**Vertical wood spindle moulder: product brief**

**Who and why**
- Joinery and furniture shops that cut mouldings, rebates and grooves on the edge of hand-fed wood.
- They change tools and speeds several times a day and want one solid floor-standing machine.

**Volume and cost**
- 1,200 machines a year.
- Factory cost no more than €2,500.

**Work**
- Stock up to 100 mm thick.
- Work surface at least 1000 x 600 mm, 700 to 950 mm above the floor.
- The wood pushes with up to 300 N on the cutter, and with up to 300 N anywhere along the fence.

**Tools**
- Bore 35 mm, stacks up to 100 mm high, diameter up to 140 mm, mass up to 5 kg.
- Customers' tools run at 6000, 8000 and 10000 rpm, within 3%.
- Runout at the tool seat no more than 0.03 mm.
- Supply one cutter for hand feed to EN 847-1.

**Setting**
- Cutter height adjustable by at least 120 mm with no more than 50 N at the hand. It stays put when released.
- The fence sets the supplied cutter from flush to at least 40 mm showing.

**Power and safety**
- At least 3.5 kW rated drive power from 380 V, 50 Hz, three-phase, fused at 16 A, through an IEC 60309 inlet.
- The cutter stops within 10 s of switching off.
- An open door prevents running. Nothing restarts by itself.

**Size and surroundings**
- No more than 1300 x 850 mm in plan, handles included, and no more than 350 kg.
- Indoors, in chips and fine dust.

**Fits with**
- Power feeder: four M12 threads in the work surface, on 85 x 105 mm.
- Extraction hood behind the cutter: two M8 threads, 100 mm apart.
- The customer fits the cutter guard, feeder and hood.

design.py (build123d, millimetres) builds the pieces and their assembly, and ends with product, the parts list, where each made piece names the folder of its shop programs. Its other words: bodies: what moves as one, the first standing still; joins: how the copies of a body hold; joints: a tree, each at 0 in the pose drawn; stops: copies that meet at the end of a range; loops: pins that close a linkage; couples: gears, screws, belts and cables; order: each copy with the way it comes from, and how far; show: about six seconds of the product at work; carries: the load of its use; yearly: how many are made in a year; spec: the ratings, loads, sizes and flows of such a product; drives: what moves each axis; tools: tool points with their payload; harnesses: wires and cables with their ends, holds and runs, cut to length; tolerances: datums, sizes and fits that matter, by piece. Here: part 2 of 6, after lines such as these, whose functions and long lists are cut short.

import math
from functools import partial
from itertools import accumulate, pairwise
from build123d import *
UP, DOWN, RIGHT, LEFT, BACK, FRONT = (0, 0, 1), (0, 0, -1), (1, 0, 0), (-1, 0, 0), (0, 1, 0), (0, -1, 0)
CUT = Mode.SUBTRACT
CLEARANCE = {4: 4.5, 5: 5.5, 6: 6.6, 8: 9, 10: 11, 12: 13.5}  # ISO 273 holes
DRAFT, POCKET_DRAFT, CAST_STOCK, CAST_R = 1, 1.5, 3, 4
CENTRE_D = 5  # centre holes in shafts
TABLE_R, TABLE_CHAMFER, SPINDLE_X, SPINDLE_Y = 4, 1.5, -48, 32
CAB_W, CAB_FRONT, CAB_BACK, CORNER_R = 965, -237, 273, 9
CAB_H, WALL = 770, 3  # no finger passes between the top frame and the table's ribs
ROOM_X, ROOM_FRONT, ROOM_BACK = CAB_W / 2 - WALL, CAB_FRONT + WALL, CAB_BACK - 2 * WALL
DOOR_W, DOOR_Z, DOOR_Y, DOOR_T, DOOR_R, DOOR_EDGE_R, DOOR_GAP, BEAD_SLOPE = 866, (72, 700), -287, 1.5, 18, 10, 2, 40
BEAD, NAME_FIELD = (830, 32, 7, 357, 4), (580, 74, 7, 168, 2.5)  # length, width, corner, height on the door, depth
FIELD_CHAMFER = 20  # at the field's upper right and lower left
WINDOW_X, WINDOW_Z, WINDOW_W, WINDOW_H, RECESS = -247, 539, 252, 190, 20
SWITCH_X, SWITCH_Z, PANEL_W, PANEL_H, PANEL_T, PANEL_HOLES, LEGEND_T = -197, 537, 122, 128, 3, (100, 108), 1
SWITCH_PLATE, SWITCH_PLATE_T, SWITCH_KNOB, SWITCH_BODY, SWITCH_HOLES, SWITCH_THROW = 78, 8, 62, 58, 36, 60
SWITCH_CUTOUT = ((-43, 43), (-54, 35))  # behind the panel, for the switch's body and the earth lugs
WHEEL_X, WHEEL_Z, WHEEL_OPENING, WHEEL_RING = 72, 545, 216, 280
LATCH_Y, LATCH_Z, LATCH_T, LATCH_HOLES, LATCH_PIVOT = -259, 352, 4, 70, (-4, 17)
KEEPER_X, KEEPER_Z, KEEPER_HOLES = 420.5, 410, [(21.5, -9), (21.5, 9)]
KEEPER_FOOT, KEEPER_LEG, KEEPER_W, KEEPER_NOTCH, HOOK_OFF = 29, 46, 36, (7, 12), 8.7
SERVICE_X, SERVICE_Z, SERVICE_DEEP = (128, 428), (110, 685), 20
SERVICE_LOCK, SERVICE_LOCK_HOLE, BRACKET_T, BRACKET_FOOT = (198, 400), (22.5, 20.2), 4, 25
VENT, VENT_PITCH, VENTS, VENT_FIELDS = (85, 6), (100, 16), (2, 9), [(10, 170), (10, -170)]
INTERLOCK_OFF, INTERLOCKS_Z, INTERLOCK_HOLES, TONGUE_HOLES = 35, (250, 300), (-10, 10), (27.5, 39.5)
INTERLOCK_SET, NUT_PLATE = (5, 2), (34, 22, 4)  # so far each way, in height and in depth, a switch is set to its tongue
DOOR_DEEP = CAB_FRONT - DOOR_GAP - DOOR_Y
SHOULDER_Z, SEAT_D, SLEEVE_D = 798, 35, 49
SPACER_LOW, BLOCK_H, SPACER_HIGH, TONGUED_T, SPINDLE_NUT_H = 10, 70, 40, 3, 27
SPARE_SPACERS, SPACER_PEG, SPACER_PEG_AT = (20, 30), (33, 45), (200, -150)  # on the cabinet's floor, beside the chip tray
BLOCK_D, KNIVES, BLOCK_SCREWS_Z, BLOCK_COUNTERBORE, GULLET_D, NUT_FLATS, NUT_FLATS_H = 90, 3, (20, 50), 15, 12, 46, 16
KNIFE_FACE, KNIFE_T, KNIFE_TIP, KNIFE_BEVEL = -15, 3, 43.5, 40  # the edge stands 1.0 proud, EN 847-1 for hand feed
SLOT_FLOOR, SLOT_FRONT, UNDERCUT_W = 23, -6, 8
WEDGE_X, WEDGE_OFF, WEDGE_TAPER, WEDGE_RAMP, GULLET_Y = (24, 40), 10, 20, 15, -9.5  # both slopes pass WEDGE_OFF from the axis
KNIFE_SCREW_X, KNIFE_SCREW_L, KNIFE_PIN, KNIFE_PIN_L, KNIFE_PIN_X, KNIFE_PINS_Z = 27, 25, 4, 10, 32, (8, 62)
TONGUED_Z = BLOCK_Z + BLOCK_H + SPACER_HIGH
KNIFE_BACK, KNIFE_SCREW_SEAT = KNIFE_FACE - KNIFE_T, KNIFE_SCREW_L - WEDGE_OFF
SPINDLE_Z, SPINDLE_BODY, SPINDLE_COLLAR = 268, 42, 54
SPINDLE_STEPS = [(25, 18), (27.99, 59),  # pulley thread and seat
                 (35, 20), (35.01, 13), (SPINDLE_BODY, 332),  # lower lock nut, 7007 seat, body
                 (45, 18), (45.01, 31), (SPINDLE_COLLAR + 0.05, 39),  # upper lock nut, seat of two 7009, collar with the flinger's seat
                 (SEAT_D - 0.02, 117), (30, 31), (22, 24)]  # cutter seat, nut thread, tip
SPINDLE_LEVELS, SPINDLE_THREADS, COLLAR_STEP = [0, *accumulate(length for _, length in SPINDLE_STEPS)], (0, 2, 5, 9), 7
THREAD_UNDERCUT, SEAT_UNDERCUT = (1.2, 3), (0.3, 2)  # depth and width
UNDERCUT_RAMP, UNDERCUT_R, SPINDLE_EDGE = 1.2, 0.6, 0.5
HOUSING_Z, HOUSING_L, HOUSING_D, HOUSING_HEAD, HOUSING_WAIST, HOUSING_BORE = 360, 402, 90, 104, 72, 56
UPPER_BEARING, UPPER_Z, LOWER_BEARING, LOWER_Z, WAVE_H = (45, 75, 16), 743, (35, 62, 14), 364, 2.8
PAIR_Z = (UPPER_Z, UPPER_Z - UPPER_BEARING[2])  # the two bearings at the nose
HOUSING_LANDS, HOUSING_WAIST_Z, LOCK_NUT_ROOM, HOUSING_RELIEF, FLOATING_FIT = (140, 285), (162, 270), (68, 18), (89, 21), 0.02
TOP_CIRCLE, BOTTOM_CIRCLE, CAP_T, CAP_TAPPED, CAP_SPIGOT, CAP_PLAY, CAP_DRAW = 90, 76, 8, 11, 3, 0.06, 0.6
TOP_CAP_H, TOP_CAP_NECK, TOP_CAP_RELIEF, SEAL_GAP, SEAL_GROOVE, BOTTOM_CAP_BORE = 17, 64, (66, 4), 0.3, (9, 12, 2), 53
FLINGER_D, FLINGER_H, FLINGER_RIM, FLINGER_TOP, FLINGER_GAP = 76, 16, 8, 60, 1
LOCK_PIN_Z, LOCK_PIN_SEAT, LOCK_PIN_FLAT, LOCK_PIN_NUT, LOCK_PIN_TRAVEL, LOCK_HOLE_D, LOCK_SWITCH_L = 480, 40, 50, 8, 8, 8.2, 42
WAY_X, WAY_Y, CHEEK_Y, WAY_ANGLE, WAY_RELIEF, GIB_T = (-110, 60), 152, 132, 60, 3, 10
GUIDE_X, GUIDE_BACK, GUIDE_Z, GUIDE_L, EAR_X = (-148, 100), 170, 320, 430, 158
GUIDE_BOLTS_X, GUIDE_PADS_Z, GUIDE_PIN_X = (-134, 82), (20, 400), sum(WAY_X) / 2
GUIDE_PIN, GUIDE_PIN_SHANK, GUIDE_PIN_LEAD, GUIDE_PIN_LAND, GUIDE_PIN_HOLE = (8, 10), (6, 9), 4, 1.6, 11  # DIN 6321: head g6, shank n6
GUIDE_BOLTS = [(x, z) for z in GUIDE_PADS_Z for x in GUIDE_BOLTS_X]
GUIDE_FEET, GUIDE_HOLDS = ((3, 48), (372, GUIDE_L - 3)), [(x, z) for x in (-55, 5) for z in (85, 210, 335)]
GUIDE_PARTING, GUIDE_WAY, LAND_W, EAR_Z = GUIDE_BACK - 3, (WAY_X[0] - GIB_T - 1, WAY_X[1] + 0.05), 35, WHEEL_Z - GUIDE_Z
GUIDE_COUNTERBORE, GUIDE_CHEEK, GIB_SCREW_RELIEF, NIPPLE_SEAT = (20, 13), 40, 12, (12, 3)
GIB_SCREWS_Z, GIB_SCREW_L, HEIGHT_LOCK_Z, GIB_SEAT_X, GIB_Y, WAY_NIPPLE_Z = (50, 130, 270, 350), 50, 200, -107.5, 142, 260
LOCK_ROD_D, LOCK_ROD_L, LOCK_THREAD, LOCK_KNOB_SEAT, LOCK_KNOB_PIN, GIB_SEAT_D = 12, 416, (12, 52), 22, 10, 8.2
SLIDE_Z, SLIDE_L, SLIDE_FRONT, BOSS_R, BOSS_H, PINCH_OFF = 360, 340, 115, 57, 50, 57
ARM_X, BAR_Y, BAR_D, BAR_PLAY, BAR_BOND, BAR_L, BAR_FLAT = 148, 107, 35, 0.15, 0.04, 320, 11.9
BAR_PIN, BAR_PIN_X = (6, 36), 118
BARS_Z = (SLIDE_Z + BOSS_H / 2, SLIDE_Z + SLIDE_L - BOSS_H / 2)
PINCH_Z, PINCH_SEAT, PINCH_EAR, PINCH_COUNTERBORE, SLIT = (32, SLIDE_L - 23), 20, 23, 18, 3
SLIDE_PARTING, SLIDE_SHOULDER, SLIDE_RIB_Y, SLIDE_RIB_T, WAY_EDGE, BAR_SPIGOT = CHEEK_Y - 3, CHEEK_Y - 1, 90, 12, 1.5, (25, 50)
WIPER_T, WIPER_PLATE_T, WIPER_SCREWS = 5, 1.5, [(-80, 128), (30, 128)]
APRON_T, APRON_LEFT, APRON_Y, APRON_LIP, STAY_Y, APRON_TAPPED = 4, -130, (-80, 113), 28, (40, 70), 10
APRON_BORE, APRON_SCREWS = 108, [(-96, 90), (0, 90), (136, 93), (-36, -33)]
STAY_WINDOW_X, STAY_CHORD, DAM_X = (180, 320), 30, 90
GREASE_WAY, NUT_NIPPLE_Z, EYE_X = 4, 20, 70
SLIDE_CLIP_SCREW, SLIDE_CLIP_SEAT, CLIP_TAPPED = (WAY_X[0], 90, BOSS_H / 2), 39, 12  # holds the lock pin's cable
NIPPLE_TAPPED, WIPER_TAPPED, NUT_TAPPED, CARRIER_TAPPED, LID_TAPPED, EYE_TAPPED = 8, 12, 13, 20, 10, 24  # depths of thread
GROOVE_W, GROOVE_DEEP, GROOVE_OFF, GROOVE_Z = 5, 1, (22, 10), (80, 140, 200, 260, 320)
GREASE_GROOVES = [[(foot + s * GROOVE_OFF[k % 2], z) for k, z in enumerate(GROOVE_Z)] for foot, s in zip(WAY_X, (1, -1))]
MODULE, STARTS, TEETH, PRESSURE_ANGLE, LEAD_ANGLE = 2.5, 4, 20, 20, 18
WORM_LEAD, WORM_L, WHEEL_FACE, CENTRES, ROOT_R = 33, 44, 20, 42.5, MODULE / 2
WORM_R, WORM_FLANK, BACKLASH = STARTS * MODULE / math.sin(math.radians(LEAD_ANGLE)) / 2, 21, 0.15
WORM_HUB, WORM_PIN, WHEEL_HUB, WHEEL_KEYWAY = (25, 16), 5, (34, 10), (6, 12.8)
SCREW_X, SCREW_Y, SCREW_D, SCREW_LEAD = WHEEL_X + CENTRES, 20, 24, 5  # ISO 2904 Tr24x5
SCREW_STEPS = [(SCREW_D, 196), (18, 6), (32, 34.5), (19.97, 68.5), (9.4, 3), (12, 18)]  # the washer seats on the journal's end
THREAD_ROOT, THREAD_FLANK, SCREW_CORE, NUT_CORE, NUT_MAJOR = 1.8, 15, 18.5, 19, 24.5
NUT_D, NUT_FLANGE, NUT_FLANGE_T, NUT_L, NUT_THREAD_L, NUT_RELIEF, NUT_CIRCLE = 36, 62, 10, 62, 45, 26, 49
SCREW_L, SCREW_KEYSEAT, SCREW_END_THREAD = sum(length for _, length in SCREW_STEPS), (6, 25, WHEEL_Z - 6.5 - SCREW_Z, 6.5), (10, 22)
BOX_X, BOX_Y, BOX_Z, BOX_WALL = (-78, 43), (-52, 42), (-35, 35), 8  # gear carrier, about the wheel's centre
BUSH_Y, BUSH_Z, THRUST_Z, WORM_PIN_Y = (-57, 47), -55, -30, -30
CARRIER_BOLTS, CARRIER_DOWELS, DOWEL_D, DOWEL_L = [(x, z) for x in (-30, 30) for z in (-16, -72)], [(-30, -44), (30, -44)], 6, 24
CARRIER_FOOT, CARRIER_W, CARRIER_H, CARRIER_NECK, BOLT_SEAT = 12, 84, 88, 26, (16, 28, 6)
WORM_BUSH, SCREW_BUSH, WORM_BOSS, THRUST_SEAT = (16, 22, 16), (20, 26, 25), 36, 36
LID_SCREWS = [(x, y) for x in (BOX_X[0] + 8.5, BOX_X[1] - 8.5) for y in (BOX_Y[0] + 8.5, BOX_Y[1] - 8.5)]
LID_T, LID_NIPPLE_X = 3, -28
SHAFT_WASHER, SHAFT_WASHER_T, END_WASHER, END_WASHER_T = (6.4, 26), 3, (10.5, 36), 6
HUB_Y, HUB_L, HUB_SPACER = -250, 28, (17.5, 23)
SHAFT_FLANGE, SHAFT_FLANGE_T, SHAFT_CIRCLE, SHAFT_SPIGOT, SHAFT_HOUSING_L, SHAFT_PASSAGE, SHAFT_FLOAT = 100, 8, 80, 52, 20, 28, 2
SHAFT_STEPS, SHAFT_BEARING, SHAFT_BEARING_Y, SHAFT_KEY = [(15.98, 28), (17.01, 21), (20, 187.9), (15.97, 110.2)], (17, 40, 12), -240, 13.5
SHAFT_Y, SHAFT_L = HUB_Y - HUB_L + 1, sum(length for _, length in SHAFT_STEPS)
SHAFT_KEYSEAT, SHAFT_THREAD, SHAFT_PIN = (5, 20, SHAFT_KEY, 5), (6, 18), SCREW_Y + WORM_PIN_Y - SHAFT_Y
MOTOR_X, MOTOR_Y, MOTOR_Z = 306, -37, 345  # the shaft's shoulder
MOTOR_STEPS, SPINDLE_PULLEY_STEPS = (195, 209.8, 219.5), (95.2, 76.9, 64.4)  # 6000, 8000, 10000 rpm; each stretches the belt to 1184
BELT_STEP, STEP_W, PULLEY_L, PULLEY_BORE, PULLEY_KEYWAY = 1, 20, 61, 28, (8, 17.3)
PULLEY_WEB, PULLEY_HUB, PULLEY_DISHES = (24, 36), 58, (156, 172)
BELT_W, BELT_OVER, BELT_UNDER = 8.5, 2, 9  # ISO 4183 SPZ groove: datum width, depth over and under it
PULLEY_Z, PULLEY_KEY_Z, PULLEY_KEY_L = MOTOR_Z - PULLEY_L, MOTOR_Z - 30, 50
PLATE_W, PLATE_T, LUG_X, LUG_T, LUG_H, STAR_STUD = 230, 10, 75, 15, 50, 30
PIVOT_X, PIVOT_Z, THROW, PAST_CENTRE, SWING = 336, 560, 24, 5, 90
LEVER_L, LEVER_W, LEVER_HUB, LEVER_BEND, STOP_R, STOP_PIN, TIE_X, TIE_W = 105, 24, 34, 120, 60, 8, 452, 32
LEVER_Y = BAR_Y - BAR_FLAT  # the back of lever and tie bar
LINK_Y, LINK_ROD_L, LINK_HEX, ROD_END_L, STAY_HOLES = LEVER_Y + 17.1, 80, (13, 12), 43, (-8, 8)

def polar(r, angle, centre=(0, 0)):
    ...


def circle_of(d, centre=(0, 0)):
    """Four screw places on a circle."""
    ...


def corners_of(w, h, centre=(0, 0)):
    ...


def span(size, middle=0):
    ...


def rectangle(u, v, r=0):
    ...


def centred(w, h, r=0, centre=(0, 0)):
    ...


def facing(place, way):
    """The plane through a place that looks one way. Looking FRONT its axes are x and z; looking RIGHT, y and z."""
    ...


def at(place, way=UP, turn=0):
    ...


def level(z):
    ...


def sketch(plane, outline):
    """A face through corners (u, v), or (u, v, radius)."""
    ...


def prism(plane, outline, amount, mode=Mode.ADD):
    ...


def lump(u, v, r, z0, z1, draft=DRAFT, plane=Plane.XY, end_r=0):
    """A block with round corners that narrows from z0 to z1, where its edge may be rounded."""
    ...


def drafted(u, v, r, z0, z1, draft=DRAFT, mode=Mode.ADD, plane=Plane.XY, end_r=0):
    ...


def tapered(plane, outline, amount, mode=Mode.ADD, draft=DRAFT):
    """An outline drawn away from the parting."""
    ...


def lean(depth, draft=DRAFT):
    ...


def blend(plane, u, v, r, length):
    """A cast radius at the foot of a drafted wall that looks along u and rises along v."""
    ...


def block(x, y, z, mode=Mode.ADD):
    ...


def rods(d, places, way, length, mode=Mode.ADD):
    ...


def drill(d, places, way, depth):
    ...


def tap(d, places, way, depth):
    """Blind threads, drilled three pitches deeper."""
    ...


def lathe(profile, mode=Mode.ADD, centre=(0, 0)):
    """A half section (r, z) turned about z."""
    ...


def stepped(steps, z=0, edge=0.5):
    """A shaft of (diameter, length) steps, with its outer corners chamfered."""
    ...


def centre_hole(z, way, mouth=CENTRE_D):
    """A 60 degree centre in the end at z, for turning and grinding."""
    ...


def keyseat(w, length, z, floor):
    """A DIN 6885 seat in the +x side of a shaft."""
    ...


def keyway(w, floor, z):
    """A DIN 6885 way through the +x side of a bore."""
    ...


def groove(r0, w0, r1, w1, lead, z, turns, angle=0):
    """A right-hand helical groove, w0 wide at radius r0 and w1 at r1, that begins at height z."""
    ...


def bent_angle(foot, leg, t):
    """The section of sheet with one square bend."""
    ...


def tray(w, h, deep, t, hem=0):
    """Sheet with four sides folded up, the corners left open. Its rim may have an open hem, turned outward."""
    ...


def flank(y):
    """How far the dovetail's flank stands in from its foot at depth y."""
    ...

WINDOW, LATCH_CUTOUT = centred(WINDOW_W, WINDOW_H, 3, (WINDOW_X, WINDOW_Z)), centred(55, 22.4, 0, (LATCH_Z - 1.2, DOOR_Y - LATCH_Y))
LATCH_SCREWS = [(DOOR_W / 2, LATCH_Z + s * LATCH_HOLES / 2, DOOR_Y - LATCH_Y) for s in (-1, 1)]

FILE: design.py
def sunk_outline(length, w, r, z, grow, cut):
    """A field of the door, larger all round by grow, with two opposite corners cut off by so much."""
    a, b, c = length / 2 + grow, w / 2 + grow, cut + grow * (2 - math.sqrt(2))
    half = [(a, -b), *([(a, b - c), (a - c, b)] if cut else [(a, b)])]
    return [(s * u, z + s * v, r + grow) for s in (1, -1) for u, v in half]


def door_pan(t, deep=DOOR_DEEP):
    """What lies within the door's skin, from so far below its face."""
    with BuildPart() as pan:
        prism(level(-t), rectangle((t - DOOR_W / 2, DOOR_W / 2 - t), (DOOR_Z[0] + t, DOOR_Z[1] - t), DOOR_R - t), t - deep)
        fillet(pan.edges().group_by(Axis.Z)[-1], DOOR_EDGE_R - t)
        grow = lean(t, BEAD_SLOPE / 2)
        for (*field, sunk), cut in ((BEAD, 0), (NAME_FIELD, FIELD_CHAMFER)):
            extrude(sketch(level(-t), sunk_outline(*field, grow, cut)), -sunk, taper=90 - BEAD_SLOPE, mode=CUT)
    return pan.part


def make_door():
    with BuildPart() as door:
        add(door_pan(0))
        add(door_pan(DOOR_T), mode=CUT)
        prism(level(0), WINDOW, -DOOR_T, CUT)
        drill(WHEEL_OPENING, [(WHEEL_X, WHEEL_Z)], DOWN, DOOR_T)
        prism(facing((DOOR_W / 2, 0, 0), RIGHT), LATCH_CUTOUT, -DOOR_T, CUT)
        drill(CLEARANCE[4], LATCH_SCREWS, LEFT, DOOR_T)
    return door.part


def switch_cutout(t, centre=(SWITCH_X - WINDOW_X, SWITCH_Z - WINDOW_Z)):
    prism(facing((*centre, 0), UP), rectangle(*SWITCH_CUTOUT, 5), t, CUT)
    drill(CLEARANCE[4], corners_of(*PANEL_HOLES, centre), UP, t)


def make_switch_tray():
    with BuildPart() as recess:
        tray(WINDOW_W + 2 * DOOR_T, WINDOW_H + 2 * DOOR_T, RECESS, DOOR_T)
        switch_cutout(DOOR_T)
    return recess.part


def make_legend_plate():
    with BuildPart() as plate:
        prism(level(0), centred(WINDOW_W - 8, WINDOW_H - 5, 10), LEGEND_T)
        switch_cutout(LEGEND_T)
    return plate.part


def make_switch_panel():
    with BuildPart() as panel:
        prism(level(0), centred(PANEL_W, PANEL_H, 6), PANEL_T)
        drill(CLEARANCE[4], corners_of(*PANEL_HOLES) + corners_of(SWITCH_HOLES, SWITCH_HOLES), UP, PANEL_T)
        drill(12, [(0, 0)], UP, PANEL_T)
    return panel.part


def make_wheel_ring():
    return make_washer(WHEEL_OPENING, WHEEL_RING, LEGEND_T)


def make_keeper():
    catch, edge, (floor, low), leg = CAB_FRONT - LATCH_Y + HOOK_OFF, KEEPER_W / 2, KEEPER_NOTCH, facing((0, 0, 0), RIGHT)
    with BuildPart() as keeper:
        prism(facing((0, edge, 0), FRONT), bent_angle(KEEPER_FOOT, KEEPER_LEG, WALL), KEEPER_W)
        prism(leg, rectangle((floor, edge), (low, catch)), WALL, CUT)  # the hook's nose drops in here
        drill(CLEARANCE[6], KEEPER_HOLES, UP, WALL)  # wide on its M5 screws, to be set to the latch
    return keeper.part


def make_service_door():
    middle = (sum(SERVICE_X) / 2, sum(SERVICE_Z) / 2)
    with BuildPart() as door:
        tray(SERVICE_X[1] - SERVICE_X[0], SERVICE_Z[1] - SERVICE_Z[0], SERVICE_DEEP, DOOR_T)
        with BuildSketch():  # cooling air for the motor
            with Locations(*VENT_FIELDS):
                with GridLocations(*VENT_PITCH, *VENTS):
                    SlotOverall(*VENT)
        extrude(amount=DOOR_T, mode=CUT)
        with BuildSketch():
            with Locations((SERVICE_LOCK[0] - middle[0], SERVICE_LOCK[1] - middle[1])):
                Circle(SERVICE_LOCK_HOLE[0] / 2)
                Rectangle(2 * SERVICE_LOCK_HOLE[0], SERVICE_LOCK_HOLE[1], mode=Mode.INTERSECT)
        extrude(amount=DOOR_T, mode=CUT)
    return door.part


def weld_on_angle(width, leg):
    prism(facing((0, width / 2, 0), FRONT), bent_angle(BRACKET_FOOT, leg, BRACKET_T), width)


def bracket(width, holes):
    """A weld-on angle with M4 threads up its leg."""
    with BuildPart() as angle:
        weld_on_angle(width, max(z for _, _, z in holes) + 7)
        drill(4, holes, RIGHT, BRACKET_T)
    return angle.part


DOOR_REACH = ROOM_FRONT + INTERLOCK_OFF - DOOR_Y - DOOR_T  # from an interlock's middle to its door's skin
SERVICE_REACH = INTERLOCK_OFF + WALL + SERVICE_DEEP - DOOR_T
LONG_TONGUE_THREADS, SHORT_TONGUE_THREADS = ([(0, 0, reach - x) for x in TONGUE_HOLES] for reach in (DOOR_REACH, SERVICE_REACH))


def make_interlock_bracket():
    """The switch's screws pass through two windows into a nut plate, and are tightened with the door hung."""
    high, deep = (4 + 2 * play for play in INTERLOCK_SET)
    with BuildPart() as angle:
        weld_on_angle(30, INTERLOCK_OFF + INTERLOCK_HOLES[1] + 10)
        for x in INTERLOCK_HOLES:
            prism(facing((0, 0, 0), RIGHT), centred(high, deep, 2, (0, INTERLOCK_OFF + x)), BRACKET_T, CUT)
    return angle.part


def make_nut_plate():
    length, w, t = NUT_PLATE
    with BuildPart() as plate:
        prism(level(0), centred(length, w, 3), t)
        drill(4, [(x, 0) for x in INTERLOCK_HOLES], UP, t)  # M4
    return plate.part


def make_long_tongue_bracket():
    return bracket(20, LONG_TONGUE_THREADS)


def make_short_tongue_bracket():
    return bracket(20, SHORT_TONGUE_THREADS)


# Spindle and cutter

PULLEY_KEYSEAT, MOTOR_KEYSEAT = ((PULLEY_KEYWAY[0], PULLEY_KEY_L, PULLEY_KEY_Z - z, 10) for z in (SPINDLE_Z, MOTOR_Z))
WASHER_KEYSEAT = (6, 44, TONGUED_Z + 18 - SPINDLE_Z, 12)  # for the washer's tongue
LOCK_HOLE = (SPINDLE_BODY / 2, 0, LOCK_PIN_Z - SPINDLE_Z)  # right through, for balance


def spindle_step(k):
    """One step's outline: a chamfer at its free end, and at its shoulder an undercut with round roots."""
    r, s, edge = SPINDLE_STEPS[k][0] / 2, 1 if k <= COLLAR_STEP else -1, SPINDLE_EDGE
    (end, shoulder), (deep, wide) = SPINDLE_LEVELS[k:k + 2][::s], THREAD_UNDERCUT if k in SPINDLE_THREADS else SEAT_UNDERCUT
    undercut = [(r, shoulder - s * wide), *[(r - deep, shoulder - s * z, UNDERCUT_R) for z in (wide - UNDERCUT_RAMP, 0)]]
    return [(r - edge, end), (r, end + s * edge), *([(r, shoulder - edge), (r - edge, shoulder)] if k == COLLAR_STEP else undercut)][::s]


def spindle_land(k):
    """Where a step begins and ends, without its undercut."""
    heights = [corner[1] for corner in spindle_step(k) if len(corner) == 2]
    return heights[0], heights[-1]


def make_spindle():
    with BuildPart() as spindle:
        lathe([(0, 0), *[corner for k in range(len(SPINDLE_STEPS)) for corner in spindle_step(k)], (0, SPINDLE_LEVELS[-1])])
        keyseat(*PULLEY_KEYSEAT)
        keyseat(*WASHER_KEYSEAT)
        drill(LOCK_HOLE_D, [LOCK_HOLE], LEFT, SPINDLE_BODY)
        centre_hole(0, UP)
        centre_hole(SPINDLE_LEVELS[-1], DOWN)
    return spindle.part


def make_spindle_housing():
    land, waist, head, bore = HOUSING_D / 2 - 0.015, HOUSING_WAIST / 2, HOUSING_HEAD / 2, HOUSING_BORE / 2
    upper, lower, nut, top = UPPER_BEARING[1] / 2, (LOWER_BEARING[1] + FLOATING_FIT) / 2, LOCK_NUT_ROOM[0] / 2, HOUSING_L
    seat, spring = PAIR_Z[1] - HOUSING_Z, LOWER_Z - HOUSING_Z + LOWER_BEARING[2] + WAVE_H
    free, grip = HOUSING_RELIEF[0] / 2, HOUSING_RELIEF[1]  # the slide's clamp grips above the G6 seat of the floating bearing
    outside = [(free - 1, 0), (free, 2), (free, grip), (land, grip + 1), (land, HOUSING_LANDS[0]), *[(waist, z) for z in HOUSING_WAIST_Z],
               (land, HOUSING_LANDS[1]), (land, SLIDE_L), (head, SLIDE_L), (head, top)]
    upper_seat = [(upper + 1, top), (upper, top - 1), (upper, seat), (nut, seat), *[(r, seat - LOCK_NUT_ROOM[1]) for r in (nut, bore)]]
    lower_seat = [(bore, spring), (lower, spring), (lower, 1), (lower + 1, 0)]
    with BuildPart() as housing:
        lathe(outside + upper_seat + lower_seat)
        tap(5, [(*p, top) for p in circle_of(TOP_CIRCLE)], DOWN, CAP_TAPPED)
        tap(5, circle_of(BOTTOM_CIRCLE), UP, CAP_TAPPED)
        block(span(HOUSING_D), (-HOUSING_D, -LOCK_PIN_SEAT), span(LOCK_PIN_FLAT, LOCK_PIN_Z - HOUSING_Z), CUT)  # for the lock pin's nut and its spanner
        drill(16, [(0, 0, LOCK_PIN_Z - HOUSING_Z)], FRONT, land)  # M16x1.5
    return housing.part


def make_top_cap():
    """Its spigot clamps the outer rings of the upper bearings; the grooved bore is a gap seal on the spindle's collar."""
    spigot, r, under, top = (UPPER_BEARING[1] - CAP_PLAY) / 2, HOUSING_HEAD / 2, CAP_SPIGOT + CAP_DRAW, CAP_SPIGOT + CAP_T
    seal, (low, high, deep), relief = SPINDLE_COLLAR / 2 + SEAL_GAP, SEAL_GROOVE, TOP_CAP_RELIEF[0] / 2
    with BuildPart() as cap:
        lathe([(seal, 0), (spigot - 0.5, 0), (spigot, 0.5), (spigot, under), (r, under), (r, top - 1), (r - 1, top),
               (TOP_CAP_NECK / 2, top), (TOP_CAP_NECK / 2, TOP_CAP_H), (seal, TOP_CAP_H)])
        lathe(rectangle((0, relief), (0, TOP_CAP_RELIEF[1])), CUT)  # clear of the inner ring
        lathe(rectangle((0, seal + deep), (low, high)), CUT)
        drill(CLEARANCE[5], circle_of(TOP_CIRCLE), UP, top)
    return cap.part


def make_flinger():
    """Shrunk on the spindle's collar. Its skirt hangs over the top cap's neck as a labyrinth, and throws the dust off."""
    bore, r, skirt, roof = SPINDLE_COLLAR / 2, FLINGER_D / 2, (TOP_CAP_NECK + FLINGER_GAP) / 2, TOP_CAP_H - CAP_SPIGOT - CAP_T
    with BuildPart() as flinger:
        lathe([(skirt, 0), (r - 0.5, 0), (r, 0.5), (r, FLINGER_RIM), (FLINGER_TOP / 2, FLINGER_H),
               (bore, FLINGER_H), (bore, roof + 0.5), (bore + 0.5, roof), (skirt, roof)])
    return flinger.part


def make_bottom_cap():
    spigot, r, bore, top = (LOWER_BEARING[1] - CAP_PLAY) / 2, HOUSING_D / 2 - 1, BOTTOM_CAP_BORE / 2, CAP_T + CAP_SPIGOT - 0.5
    with BuildPart() as cap:
        lathe([(bore, 0), (r - 1, 0), (r, 1), (r, CAP_T), (spigot, CAP_T), (spigot, top - 0.5), (spigot - 0.5, top), (bore, top)])
        drill(CLEARANCE[5], circle_of(BOTTOM_CIRCLE), UP, CAP_T)
    return cap.part

def pulley(steps):
    """Three SPZ grooves on a keyed H7 bore."""
    bore, faces = PULLEY_BORE / 2, [k * STEP_W for k in range(len(steps))] + [PULLEY_L]
    profile = [(bore, 0.5), (bore + 0.5, 0)]
    for d, (low, high) in zip(steps, pairwise(faces)):
        rim, floor, z, angle = d / 2 + BELT_OVER, d / 2 - BELT_UNDER, low + STEP_W / 2, 19 if d > 80 else 17
        mouth, root = BELT_W / 2 + lean(BELT_OVER, angle), BELT_W / 2 - lean(BELT_UNDER, angle)
        profile += [(rim, low), (rim, z - mouth), (floor, z - root), (floor, z + root), (rim, z + mouth), (rim, high)]
    lathe([*profile, (bore + 0.3, PULLEY_L), (bore, PULLEY_L - 0.3)])
    keyway(*PULLEY_KEYWAY, (0, PULLEY_L))


def make_spindle_pulley():
    with BuildPart() as wheel:
        pulley(SPINDLE_PULLEY_STEPS)
    return wheel.part


def pulley_dishes():
    """The two cast hollows that leave a web between hub and rim."""
    for z, web, d in zip((-CAST_STOCK, PULLEY_L + CAST_STOCK), PULLEY_WEB, PULLEY_DISHES):
        lathe([(PULLEY_HUB / 2 - 2, z), (d / 2 + 2, z), (d / 2, web, 6), (PULLEY_HUB / 2, web, 6)], CUT)


def make_motor_pulley():
    with BuildPart() as wheel:
        pulley(MOTOR_STEPS)
        pulley_dishes()
    return wheel.part


def sleeve(bore, d, h, edge=0.5):
    a, b = bore / 2, d / 2
    lathe([(a, 0.5), (a + 0.5, 0), (b - edge, 0), (b, edge), (b, h - edge), (b - edge, h), (a + 0.5, h), (a, h - 0.5)])


def make_short_spacer():
    with BuildPart() as spacer:
        sleeve(SEAT_D, SLEEVE_D, SPACER_LOW)
    return spacer.part


def make_long_spacer():
    with BuildPart() as spacer:
        sleeve(SEAT_D, SLEEVE_D, SPACER_HIGH)
    return spacer.part


def make_low_spare_spacer():
    with BuildPart() as spacer:
        sleeve(SEAT_D, SLEEVE_D, SPARE_SPACERS[0])
    return spacer.part


def make_high_spare_spacer():
    with BuildPart() as spacer:
        sleeve(SEAT_D, SLEEVE_D, SPARE_SPACERS[1])
    return spacer.part


def make_spacer_peg():
    with BuildPart() as peg:
        stepped([SPACER_PEG])
    return peg.part


def make_tongued_washer():
    with BuildPart() as washer:
        add(make_washer(30.4, SLEEVE_D, TONGUED_T))
        block((12.4, 16), (-2.8, 2.8), (0, TONGUED_T))  # keeps the nut tight in reverse
        fillet(washer.edges().filter_by(Axis.Z).filter_by_position(Axis.X, 12, 15), 0.4)
    return washer.part


def make_spindle_nut():
    with BuildPart() as nut:
        sleeve(30, SLEEVE_D, SPINDLE_NUT_H, 1.5)  # M30x1.5
        for s in (-1, 1):  # flats for a spanner
            block((s * NUT_FLATS / 2, s * SLEEVE_D), (-15, 15), (SPINDLE_NUT_H - NUT_FLATS_H, SPINDLE_NUT_H), CUT)
    return nut.part


TAPER, RAMP = Rot(Z=-WEDGE_TAPER), Rot(Z=WEDGE_RAMP)


def block_blank():
    with BuildPart() as blank:
        sleeve(SEAT_D, BLOCK_D, BLOCK_H, 1)
    return blank.part


def make_cutter_block():
    """Each slot narrows toward the rim, so knife and wedge go in from the end. The knife's back bears on the solid body."""
    r = BLOCK_D / 2
    with BuildPart() as undercut:
        block((SLOT_FLOOR, r), (WEDGE_OFF - UNDERCUT_W, WEDGE_OFF), (0, BLOCK_H))
    with BuildPart() as holes:
        rods(10, [(KNIFE_SCREW_X, -WEDGE_OFF, z) for z in BLOCK_SCREWS_Z], BACK, KNIFE_SCREW_L)  # M10
        rods(BLOCK_COUNTERBORE, [(KNIFE_SCREW_X, KNIFE_SCREW_SEAT, z) for z in BLOCK_SCREWS_Z], BACK, r)
    with BuildPart() as pocket:
        block((SLOT_FLOOR, r), (KNIFE_BACK, SLOT_FRONT), (0, BLOCK_H))
        add([TAPER * undercut.part, RAMP * holes.part])
    with BuildPart() as body:
        add(block_blank())
        with PolarLocations(0, KNIVES):
            add(pocket.part, mode=CUT)
    return body.part


def make_knife():
    foot, heel = WEDGE_X[0], KNIFE_TIP - KNIFE_T / math.tan(math.radians(KNIFE_BEVEL))
    with BuildPart() as knife:
        prism(level(0), [(foot, KNIFE_BACK), (heel, KNIFE_BACK), (KNIFE_TIP, KNIFE_FACE), (foot, KNIFE_FACE)], BLOCK_H)
        drill(KNIFE_PIN + 0.1, [(KNIFE_PIN_X, KNIFE_BACK, z) for z in KNIFE_PINS_Z], BACK, KNIFE_T)
    return knife.part


def make_knife_wedge():
    """It lies ahead of the knife. The screws on its ramp push it against the knife and out into the slot's taper, and so does the speed."""
    with BuildPart() as beyond:
        block((0, BLOCK_D), (0, BLOCK_D), (0, BLOCK_H))
    with BuildPart() as wedge:
        block(WEDGE_X, (KNIFE_FACE, 0), (0, BLOCK_H))
        add([TAPER * Pos(Y=WEDGE_OFF) * beyond.part, RAMP * Pos(Y=-WEDGE_OFF) * beyond.part], mode=CUT)
        drill(GULLET_D, [(KNIFE_TIP, GULLET_Y)], UP, BLOCK_H)  # chip gullet
        drill(KNIFE_PIN, [(KNIFE_PIN_X, KNIFE_FACE, z) for z in KNIFE_PINS_Z], BACK, KNIFE_PIN_L - 2)
    return wedge.part


# Guide, slide and lift: x and y as the machine's

CARRIER_THREADS, GUIDE_DOWELS = ([(SCREW_X + x, CHEEK_Y, EAR_Z + z) for x, z in places] for places in (CARRIER_BOLTS, CARRIER_DOWELS))
GUIDE_PINS, NUT_LUG = [(GUIDE_PIN_X, GUIDE_BACK, z) for z in GUIDE_PADS_Z], NUT_FLANGE / 2 + 2
WAY_NIPPLES, NUT_NIPPLE = [(x, SLIDE_FRONT, z) for (x, z), *_ in GREASE_GROOVES], (SCREW_X, SCREW_Y - NUT_LUG, NUT_NIPPLE_Z)
GIB_THREADS = [(8, GIB_SCREWS_Z), (LOCK_ROD_D, [HEIGHT_LOCK_Z])]  # M8 gib screws, M12 height lock
PINCH_PLACES = [(SPINDLE_X - PINCH_SEAT, SPINDLE_Y - PINCH_OFF, z) for z in PINCH_Z]
BAR_PINS = [(BAR_PIN_X, SLIDE_PARTING, z - SLIDE_Z) for z in BARS_Z]
APRON_HOLES = [*APRON_SCREWS, *[(TIE_X + x, LEVER_Y - PLATE_T / 2) for x in STAY_HOLES]]
SLIDE_NOSE, SLIDE_ARM_Y, CARRIER_SEAT = SPINDLE_Y - PINCH_OFF - 16, BAR_Y - 22, CHEEK_Y - SCREW_Y
BESIDE_DOVETAIL = [(flank(SLIDE_SHOULDER), SLIDE_SHOULDER), *[(flank(WAY_Y - WAY_EDGE), y) for y in (WAY_Y - WAY_EDGE, WAY_Y + 1)],
                   (-10, WAY_Y + 1), (-10, SLIDE_SHOULDER)]
SLIDE_BORES = [(centre, [(d / 2 + 1, 0), (d / 2, 1), (d / 2, high - 1), (d / 2 + 1, high)])
               for centre, d, high in (((SPINDLE_X, SPINDLE_Y), HOUSING_D, SLIDE_L), ((SCREW_X, SCREW_Y), NUT_D, BOSS_H + 1))]


def guide_casting():
    """Parted at its back, where it stands on two feet. The ear on its right takes the gear carrier."""
    x0, x1, (z0, z1), front = GUIDE_X[0] - CAST_STOCK - 1, GUIDE_X[1], (EAR_Z - CARRIER_H - 4, EAR_Z + 4), CHEEK_Y - CAST_STOCK
    (a, b), (c, d) = [(u + w, v - w) for (u, v), w in ((GUIDE_WAY, flank(CHEEK_Y) + CAST_STOCK), (WAY_X, LAND_W))]
    land, relief = WAY_Y - CAST_STOCK, WAY_Y + 6
    with BuildPart() as casting:
        tapered(facing((0, GUIDE_PARTING, 0), FRONT),
                [(x0, 0, 3), (x1, 0, 6), (x1, z0, 10), (EAR_X, z0, 6), (EAR_X, z1, 6), (x1, z1, 10), (x1, GUIDE_L, 6), (x0, GUIDE_L, 3)],
                GUIDE_PARTING - front)
        for foot in GUIDE_FEET:
            drafted((x0 + 3, x1 - 3), foot, 3, 0, GUIDE_PARTING - GUIDE_BACK - CAST_STOCK, 5, plane=facing((0, GUIDE_PARTING, 0), FRONT))
        fillet([edge for root in casting.faces().sort_by(SortBy.AREA).filter_by(lambda face: face.inner_wires())[-1].inner_wires()
                for edge in root.edges()], 2.5)
        prism(level(0), [(a, front), (a + 1, land, CAST_R), (c - 1, land), (c + 1, relief, CAST_R),
                         (d - 1, relief, CAST_R), (d + 1, land), (b - 1, land, CAST_R), (b, front)], GUIDE_L, CUT)
    return casting.part


def make_guide():
    (x0, x1), (left, right), deep = GUIDE_X, GUIDE_WAY, GUIDE_BACK - CHEEK_Y
    bolts, nipple = [(x, CHEEK_Y, z) for x, z in GUIDE_BOLTS], [(x1 - NIPPLE_SEAT[1], GIB_Y, WAY_NIPPLE_Z)]
    with BuildPart() as guide:
        add(guide_casting())
        block((x0, EAR_X), (CHEEK_Y, GUIDE_BACK), (0, GUIDE_L), Mode.INTERSECT)
        prism(level(0), [(left, WAY_Y), (left + flank(CHEEK_Y), CHEEK_Y), (right - flank(CHEEK_Y), CHEEK_Y), (right, WAY_Y)], GUIDE_L, CUT)
        block(GUIDE_WAY, (WAY_Y - WAY_RELIEF, WAY_Y), (0, GUIDE_L), CUT)  # corners relieved for the scraper
        drill(CLEARANCE[12], bolts, BACK, deep)
        drill(GUIDE_COUNTERBORE[0], bolts, BACK, GUIDE_COUNTERBORE[1])
        for d, heights in GIB_THREADS:
            drill(d, [(x0, GIB_Y, z) for z in heights], RIGHT, GUIDE_CHEEK)
            drill(d + 1, [(x0, GIB_Y, z) for z in heights], RIGHT, GIB_SCREW_RELIEF)
        tap(8, CARRIER_THREADS, BACK, CARRIER_TAPPED)
        drill(DOWEL_D, GUIDE_DOWELS, BACK, deep)
        drill(GUIDE_PIN_SHANK[0], GUIDE_PINS, FRONT, deep)
        drill(CLEARANCE[6], [(x, CHEEK_Y, z) for x, z in GUIDE_HOLDS], BACK, deep)  # for the milling fixture
        drill(NIPPLE_SEAT[0], nipple, RIGHT, NIPPLE_SEAT[1])
        tap(6, nipple, LEFT, NIPPLE_TAPPED)
        drill(GREASE_WAY, nipple, LEFT, GUIDE_CHEEK + 8)  # to the flank
    return guide.part


GIB_SECTION = [(WAY_X[0] - 0.03 - t + flank(y), y) for t, y in ((0, CHEEK_Y + 0.5), (0, WAY_Y - 0.1), (GIB_T, WAY_Y - 0.1), (GIB_T, CHEEK_Y + 0.5))]


def make_gib():
    with BuildPart() as gib:
        prism(level(0), GIB_SECTION, GUIDE_L)
        drill(GIB_SEAT_D, [(GIB_SEAT_X, GIB_Y, z) for z in (*GIB_SCREWS_Z, HEIGHT_LOCK_Z)], LEFT, GIB_T)
    return gib.part


def make_lock_rod():
    with BuildPart() as rod:
        stepped([(8, LOCK_THREAD[0]), (LOCK_ROD_D, LOCK_ROD_L - LOCK_THREAD[0])])
        centre_hole(0, UP, CENTRE_D / 2)
        drill(4, [(-LOCK_ROD_D / 2, 0, LOCK_ROD_L - LOCK_KNOB_SEAT + LOCK_KNOB_PIN)], RIGHT, LOCK_ROD_D)
    return rod.part


def slide_casting():
    """Parted behind its arms: a ribbed plate with a boss and an arm at each end, and a lug for the lift nut."""
    (x0, x1), x, y, r, back, s = WAY_X, SPINDLE_X, SPINDLE_Y, BOSS_R, SLIDE_PARTING, CAST_STOCK
    nose, arm, lug, left, right, ends = SLIDE_NOSE, SLIDE_ARM_Y, NUT_LUG, x0 - s - 1, ARM_X + s + 1, s + lean(back - SLIDE_NOSE)
    boss = [(left, back), (x - r - 1, y - r, r - 2), (x + r + 1, y - r, r - 2), (x + r + 3, arm, 10)]
    nut_lug = [(SCREW_X - lug - 2, arm, 10), (SCREW_X - lug, SCREW_Y - lug, lug - 1),
               (ARM_X - 2.5, SCREW_Y - lug, lug - 3), (ARM_X - 0.5, arm - 12, 10), (right - 1, arm - 4)]
    side, parting = facing((left, 0, 0), RIGHT), facing((0, back, 0), FRONT)

    def between(depth):
        """The room between the two bosses, at y = depth."""
        return BOSS_H - lean(back - depth, POCKET_DRAFT), SLIDE_L - BOSS_H + lean(back - depth, POCKET_DRAFT)

    with BuildPart() as casting:
        for outline, way in (([*boss, *nut_lug, (right, back)], DOWN), ([*boss, (right - 1, arm, 3), (right, back)], UP)):
            with BuildSketch(level(SLIDE_L / 2)) as plan:
                add(sketch(Plane.XY, outline))
                add(sketch(Plane.XY, [(x - PINCH_EAR, nose, 5), (x + PINCH_EAR, nose, 5), (x + PINCH_EAR + 2, y), (x - PINCH_EAR - 2, y)]))
                fillet(plan.vertices().filter_by(lambda v: abs(abs(v.X - x) - PINCH_EAR) < 2 and v.Y > nose + 10), 6)
            extrude(plan.sketch, SLIDE_L / 2 + ends, dir=way)
        (n0, n1), (r0, r1) = between(nose), between(SLIDE_RIB_Y)
        prism(side, [(back, -ends), (back, SLIDE_L + ends), (nose, SLIDE_L + s), (nose, n1), (SLIDE_RIB_Y, r1, 6),
                     (SLIDE_RIB_Y, r0, 6), (nose, n0), (nose, -s)], right - left, Mode.INTERSECT)
        for bay in ((left - 20, x - SLIDE_RIB_T / 2), (x + SLIDE_RIB_T / 2, right + 20)):
            drafted(bay, between(arm - 5), 10, back - arm + 5, back - SLIDE_FRONT, POCKET_DRAFT, CUT, parting, 6)
        drafted((x1 + s, right + 20), between(arm - 5), 10, back - arm + 5, 0, POCKET_DRAFT, CUT, parting)
        drafted((left, x1 + s + 1), (-ends, SLIDE_L + ends), 2, 0, back - WAY_Y - s, plane=parting)  # stock of the dovetail
        for z in (-s, SLIDE_L - BOSS_H):
            blend(level(z), x1 + s + 1, back, 2, BOSS_H + s)
        drafted((x0 + 30, x1 - 30), (20, SLIDE_L - 20), 10, back - WAY_Y - s, 0, POCKET_DRAFT, CUT, parting, CAST_R)
    return casting.part


def make_slide():
    x, y = SPINDLE_X, SPINDLE_Y
    with BuildPart() as slide:
        add(slide_casting())
        block((GUIDE_X[0], ARM_X), (SLIDE_NOSE, WAY_Y), (0, SLIDE_L), Mode.INTERSECT)
        for foot, s in zip(WAY_X, (1, -1)):
            prism(level(0), [(foot + s * w, depth) for w, depth in BESIDE_DOVETAIL], SLIDE_L, CUT)
        for centre, profile in SLIDE_BORES:
            lathe([(0, 0), *profile, (0, profile[-1][1])], CUT, centre)
        block((x - SLIT / 2, x + SLIT / 2), (SLIDE_NOSE, y), (0, SLIDE_L), CUT)
        drill(PINCH_COUNTERBORE, PINCH_PLACES, LEFT, BOSS_R)
        drill(CLEARANCE[10], PINCH_PLACES, RIGHT, PINCH_SEAT)
        drill(10, PINCH_PLACES, RIGHT, PINCH_SEAT + BOSS_R)  # M10
        drill(BAR_SPIGOT[0], [(ARM_X, BAR_Y, z - SLIDE_Z) for z in BARS_Z], LEFT, BAR_SPIGOT[1] + 4)
        drill(BAR_PIN[0], BAR_PINS, FRONT, BAR_PIN[1] + 3)
        with Locations(*[at(p, FRONT) * Pos(Z=BAR_PIN[1] + 3) for p in BAR_PINS]):  # the drill's point
            Cone(BAR_PIN[0] / 2, 0, 0.3 * BAR_PIN[0], align=(Align.CENTER, Align.CENTER, Align.MIN), mode=CUT)
        tap(5, [(*p, SLIDE_L) for p in APRON_SCREWS], DOWN, APRON_TAPPED)
        tap(6, circle_of(NUT_CIRCLE, (SCREW_X, SCREW_Y)), UP, NUT_TAPPED)
        tap(5, [(*p, SLIDE_L) for p in WIPER_SCREWS], DOWN, WIPER_TAPPED)
        tap(12, [(EYE_X, BAR_Y, SLIDE_L)], DOWN, EYE_TAPPED)  # for a DIN 580 eye bolt, to hoist guide, spindle and motor as one
        with BuildSketch(facing((0, WAY_Y, 0), FRONT)):  # a zigzag in each land, covered over the whole lift
            for zigzag in GREASE_GROOVES:
                for ends in pairwise(zigzag):
                    SlotArc(Edge.make_line(*ends), GROOVE_W)
        extrude(amount=GROOVE_DEEP, mode=CUT)
        tap(6, WAY_NIPPLES, BACK, NIPPLE_TAPPED)
        drill(GREASE_WAY, WAY_NIPPLES, BACK, WAY_Y - SLIDE_FRONT)
        drill(6, [NUT_NIPPLE], BACK, NUT_LUG)  # M6
        drill(SLIDE_CLIP_SEAT, [SLIDE_CLIP_SCREW], LEFT, 2 * CAST_STOCK)
        tap(5, [SLIDE_CLIP_SCREW], RIGHT, CLIP_TAPPED)
    return slide.part


def wiper_outline(back):
    """The dovetail's outline, standing back from the ways by so much."""
    x0, x1, y = WAY_X[0] + back, WAY_X[1] - back, WAY_Y - back
    return [(x0 + flank(y), y, 1), (x0 + flank(SLIDE_FRONT), SLIDE_FRONT, 3), (x1 - flank(SLIDE_FRONT), SLIDE_FRONT, 3), (x1 - flank(y), y, 1)]


def wiper(back, t):
    with BuildPart() as blade:
        prism(level(0), wiper_outline(back), t)
        drill(CLEARANCE[5], WIPER_SCREWS, UP, t)
    return blade.part


def make_way_wiper():
    return wiper(0, WIPER_T)


def make_wiper_plate():
    return wiper(1.5, WIPER_PLATE_T)


def make_chip_apron():
    """It rides on the slide, below any tool: a roof over gears, screw and belt, with a lip before the ways.

    Its arm stays the motor's bars with two chords, and is open between them for the motor's air.
    """
    (front, back), (near, far), (x0, x1), t = APRON_Y, STAY_Y, span(TIE_W, TIE_X), APRON_T
    slope = (near - front) / (x1 - ARM_X)
    window = [*[(x, front + STAY_CHORD + slope * (x - ARM_X), 8) for x in STAY_WINDOW_X], *[(x, far - STAY_CHORD, 8) for x in STAY_WINDOW_X[::-1]]]
    with BuildPart() as apron:
        prism(level(0), [(APRON_LEFT, back - 2 * t), (APRON_LEFT, front, 30), (ARM_X, front, 30), (x1, near, 10), (x1, LEVER_Y + 5, 3),
                         (x0, LEVER_Y + 5, 3), (x0, far, 3), (ARM_X, far, 10), (ARM_X, back - 2 * t)], t)
        prism(facing((APRON_LEFT, 0, 0), RIGHT), [(back - p[0], *p[1:]) for p in bent_angle(3 * t, APRON_LIP, t)], ARM_X - APRON_LEFT)
        prism(level(0), window, t, CUT)
        drill(APRON_BORE, [(SPINDLE_X, SPINDLE_Y)], UP, t)
        drill(CLEARANCE[5], APRON_HOLES, UP, t)
    return apron.part


def make_chip_dam():
    """It stands across the apron, so that chips leave to the front and the left, over the tray, and none travel along the arm."""
    front, back, high, t = APRON_Y[0], APRON_Y[1] - APRON_T, APRON_LIP - APRON_T, APRON_T
    with BuildPart() as dam:
        prism(level(0), [(front, 0), (back - t, 0), (back, t), (back, high), (front, high, 10)], t)
    return dam.part


def gear_room():
    (x0, x1), (y0, y1), (z0, z1), t = BOX_X, BOX_Y, BOX_Z, BOX_WALL
    return lump((x0 + t, x1 - t), (y0 + t, y1 - t), 20, z1 + CAST_STOCK, z0 + t, POCKET_DRAFT, end_r=3)


def carrier_casting():
    """Parted at the worm's axis: an open, cored box on a neck and a foot."""
    (x0, x1), (y0, y1), (z0, z1), s = BOX_X, BOX_Y, BOX_Z, CAST_STOCK
    neck, foot, front, back, r = CARRIER_NECK / 2, CARRIER_W / 2, CARRIER_SEAT - CARRIER_FOOT - 4, CARRIER_SEAT + s + 1, WORM_BOSS / 2
    half = [(neck, y1, CAST_R), (neck, front, CAST_R), (foot, front, 4), (foot, back, 3)]
    with BuildPart() as casting:
        tapered(level(0), [(x0, y1, 9), (x0, y0, 9), (x1, y0, 9), (x1, y1, 9), *half, *[(-p[0], *p[1:]) for p in half[::-1]]], -CARRIER_H)
        prism(facing((x0, 0, 0), RIGHT), [(y0, z0), (y1 + 8, z0, 12), (front - 6, -CARRIER_H), (y0, -CARRIER_H)], x1 - x0, CUT)
        tapered(level(0), rectangle(BOX_X, BOX_Y, 9), z1 + s)
        blend(facing((-neck, 0, 0), RIGHT).offset(0.1), y1, 0, 3, CARRIER_NECK - 0.2)
        lathe([(0, z0 + 1), (28, z0 + 1), (28, z0), (23, z0, CAST_R), (22, BUSH_Z - s), (0, BUSH_Z - s)])
        bosses = [(0, BUSH_Y[0] - s - 0.5), (r, BUSH_Y[0] - s), (r, y0 + 0.5, CAST_R), (r + 5, y0 + 0.5),
                  (r + 5, y1 - 0.5), (r, y1 - 0.5, CAST_R), (r, BUSH_Y[1] + s), (0, BUSH_Y[1] + s + 0.5)]
        revolve(sketch(facing((-CENTRES, 0, 0), UP), bosses), Axis((-CENTRES, 0, 0), BACK))  # for the worm's bushes
        add(gear_room(), mode=CUT)
    return casting.part


def make_gear_carrier():
    (x0, x1), seat, (inner, high, r) = BOX_X, CARRIER_SEAT - CARRIER_FOOT, BOLT_SEAT
    with BuildPart() as carrier:
        add(carrier_casting())
        block((x0 - 1, x1 + 1), (BUSH_Y[0], CARRIER_SEAT), (-CARRIER_H, BOX_Z[1]), Mode.INTERSECT)
        drill(WORM_BOSS + 2, [(-CENTRES, BUSH_Y[1], 0)], BACK, 2 * CAST_STOCK)
        drill(50, [(0, 0, BUSH_Z)], DOWN, CAST_STOCK)
        drill(WORM_BUSH[1], [(-CENTRES, BUSH_Y[0], 0)], BACK, BUSH_Y[1] - BUSH_Y[0])
        drill(SCREW_BUSH[1], [(0, 0, BUSH_Z)], UP, -BUSH_Z)
        drill(THRUST_SEAT, [(0, 0, THRUST_Z)], UP, 10)
        for s in (-1, 1):
            for z, deep in ((0, -high), (-CARRIER_H, high)):  # seats of the bolts' heads
                prism(level(z), [(s * inner, seat, r), (s * CARRIER_W, seat), (s * CARRIER_W, seat - 3 * r), (s * inner, seat - 3 * r)], deep, CUT)
        drill(CLEARANCE[8], [(x, CARRIER_SEAT, z) for x, z in CARRIER_BOLTS], FRONT, CARRIER_FOOT)
        drill(DOWEL_D, [(x, CARRIER_SEAT, z) for x, z in CARRIER_DOWELS], FRONT, DOWEL_L)
        tap(5, [(*p, BOX_Z[1]) for p in LID_SCREWS], DOWN, LID_TAPPED)
    return carrier.part


def make_gear_lid():
    with BuildPart() as lid:
        prism(level(0), rectangle(BOX_X, BOX_Y, 9), LID_T)
        drill(CLEARANCE[5], LID_SCREWS, UP, LID_T)
        drill(6, [(LID_NIPPLE_X, 0)], UP, LID_T)  # M6
    return lid.part


def lift_screw_blank():
    with BuildPart() as blank:
        stepped(SCREW_STEPS)
        tap(SCREW_END_THREAD[0], [(0, 0)], UP, SCREW_END_THREAD[1])
        centre_hole(0, UP, SCREW_END_THREAD[0] + 1)
        centre_hole(SCREW_L, DOWN)
    return blank.part


def make_lift_screw():
    root, crest = SCREW_CORE / 2, SCREW_D / 2 + 0.5
    with BuildPart() as screw:
        add(lift_screw_blank())
        keyseat(*SCREW_KEYSEAT)
        groove(root, THREAD_ROOT, crest, THREAD_ROOT + 2 * lean(crest - root, THREAD_FLANK), SCREW_LEAD, -SCREW_LEAD, 41)
    return screw.part


def lift_nut_blank():
    r, flange, core, relief = NUT_D / 2 - 0.02, NUT_FLANGE / 2, NUT_CORE / 2, NUT_RELIEF / 2
    with BuildPart() as blank:
        lathe([(core, relief - core), (relief, 0), (flange - 0.5, 0), (flange, 0.5), (flange, NUT_FLANGE_T), (r, NUT_FLANGE_T),
               (r, NUT_L - 1), (r - 1, NUT_L), (relief, NUT_L), (relief, NUT_THREAD_L), (core, NUT_THREAD_L - relief + core)])
        drill(CLEARANCE[6], circle_of(NUT_CIRCLE), UP, NUT_FLANGE_T)
        drill(GREASE_WAY, [(0, 0, NUT_FLANGE_T + NUT_NIPPLE_Z)], FRONT, NUT_D / 2)
    return blank.part


def make_lift_nut():
    root, crest = NUT_MAJOR / 2, NUT_CORE / 2 - 0.5
    with BuildPart() as nut:
        add(lift_nut_blank())
        groove(crest, THREAD_ROOT + 2 * lean(root - crest, THREAD_FLANK), root, THREAD_ROOT, SCREW_LEAD, -SCREW_LEAD / 2, 10)
    return nut.part


WORM_ROOT, WORM_GAP = WORM_R - 1.25 * MODULE, WORM_LEAD / STARTS / 2 + BACKLASH - 2 * lean(1.25 * MODULE, WORM_FLANK)


def worm_blank():
    tip, half, bore = round(WORM_R + MODULE, 1), WORM_L / 2, WORM_BUSH[0] / 2
    hub, end = WORM_HUB[0] / 2, -half - WORM_HUB[1]
    with BuildPart() as blank:
        lathe([(bore, end + 0.5), (bore + 0.5, end), (hub - 0.5, end), (hub, end + 0.5), (hub, -half),
               (tip, -half), (tip, half), (bore + 0.5, half), (bore, half - 0.5)])
        drill(WORM_PIN, [(0, -tip, WORM_PIN_Y)], BACK, 2 * tip)
    return blank.part


def make_worm():
    with BuildPart() as worm:
        add(worm_blank())
        for k in range(STARTS):
            groove(WORM_ROOT, WORM_GAP, WORM_ROOT + 2.5 * MODULE,
                   WORM_GAP + 2 * lean(2.5 * MODULE, WORM_FLANK), WORM_LEAD, -WORM_LEAD, 2, k * 360 / STARTS)
    return worm.part


def make_worm_wheel():
    """Right-hand helical involute teeth; the origin is in the middle of their face."""
    helix, normal = math.radians(LEAD_ANGLE), math.radians(PRESSURE_ANGLE)
    r, pressure = TEETH * MODULE / math.cos(helix) / 2, math.atan(math.tan(normal) / math.cos(helix))
    base, root, tip, twist = r * math.cos(pressure), r - 1.25 * MODULE, r + MODULE, math.degrees(WHEEL_FACE * math.tan(helix) / r)
    thickness = math.pi * r / TEETH - BACKLASH / math.cos(helix) / math.cos(normal)

    def half_tooth(radius):
        roll = math.acos(min(base / radius, 1))
        return math.degrees(thickness / 2 / r + math.tan(pressure) - pressure - math.tan(roll) + roll)

    radii, foot = [base + (tip - base) * k / 5 for k in range(6)], half_tooth(base) + math.degrees(ROOT_R / root)
    with BuildSketch(level(-WHEEL_FACE / 2)) as teeth:
        with BuildLine():
            for k in range(TEETH):
                a = k * 360 / TEETH - twist / 2
                for s in (-1, 1):
                    TangentArc(polar(root, a + s * foot), polar(base, a + s * half_tooth(base)), tangent=polar(1, a + s * (foot - 90)))
                    Spline(*[polar(q, a + s * half_tooth(q)) for q in radii])
                ThreePointArc(*[polar(tip, a + s * half_tooth(tip)) for s in (-1, 0, 1)])
                ThreePointArc(polar(root, a + foot), polar(root, a + 180 / TEETH), polar(root, a + 360 / TEETH - foot))
        make_face()
    with BuildPart() as wheel:
        add(Solid.extrude_linear_with_rotation(teeth.sketch.face(), (0, 0, -WHEEL_FACE / 2), (0, 0, WHEEL_FACE), twist))
        rods(WHEEL_HUB[0], [(0, 0, -WHEEL_FACE / 2)], DOWN, WHEEL_HUB[1])
        drill(SCREW_BUSH[0], [(0, 0, WHEEL_FACE / 2)], DOWN, WHEEL_FACE + WHEEL_HUB[1])
        keyway(*WHEEL_KEYWAY, (-WHEEL_FACE / 2 - WHEEL_HUB[1], WHEEL_FACE / 2))
    return wheel.part

def make_handwheel_shaft():
    with BuildPart() as shaft:
        stepped(SHAFT_STEPS, edge=0.3)
        keyseat(*SHAFT_KEYSEAT)
        for z, way in ((0, UP), (SHAFT_L, DOWN)):
            tap(SHAFT_THREAD[0], [(0, 0, z)], way, SHAFT_THREAD[1])
            centre_hole(z, way, SHAFT_THREAD[0] + 1)
        drill(WORM_PIN, [(WORM_BUSH[0] / 2, 0, SHAFT_PIN)], LEFT, WORM_BUSH[0])
    return shaft.part


def make_shaft_housing():
    flange, spigot, seat, passage = (d / 2 for d in (SHAFT_FLANGE, SHAFT_SPIGOT, SHAFT_BEARING[1], SHAFT_PASSAGE))
    t, end, shoulder = SHAFT_FLANGE_T, SHAFT_HOUSING_L, SHAFT_BEARING_Y - CAB_FRONT + SHAFT_FLANGE_T - SHAFT_FLOAT
    with BuildPart() as housing:
        lathe([(passage, 0), (flange - 1, 0), (flange, 1), (flange, t), (spigot, t), (spigot, end - 1), (spigot - 1, end),
               (seat + 0.5, end), (seat, end - 0.5), (seat, shoulder), (passage, shoulder)])  # the 6203 floats; the worm's bushes locate the shaft
        drill(CLEARANCE[8], circle_of(SHAFT_CIRCLE), UP, t)
    return housing.part


def make_handwheel_spacer():
    with BuildPart() as spacer:
        sleeve(*HUB_SPACER, SHAFT_BEARING_Y - HUB_Y)
    return spacer.part


def make_shaft_washer():
    return make_washer(*SHAFT_WASHER, SHAFT_WASHER_T)


def make_end_washer():
    return make_washer(*END_WASHER, END_WASHER_T)


# Motor mount

CRANK = 180 + PAST_CENTRE
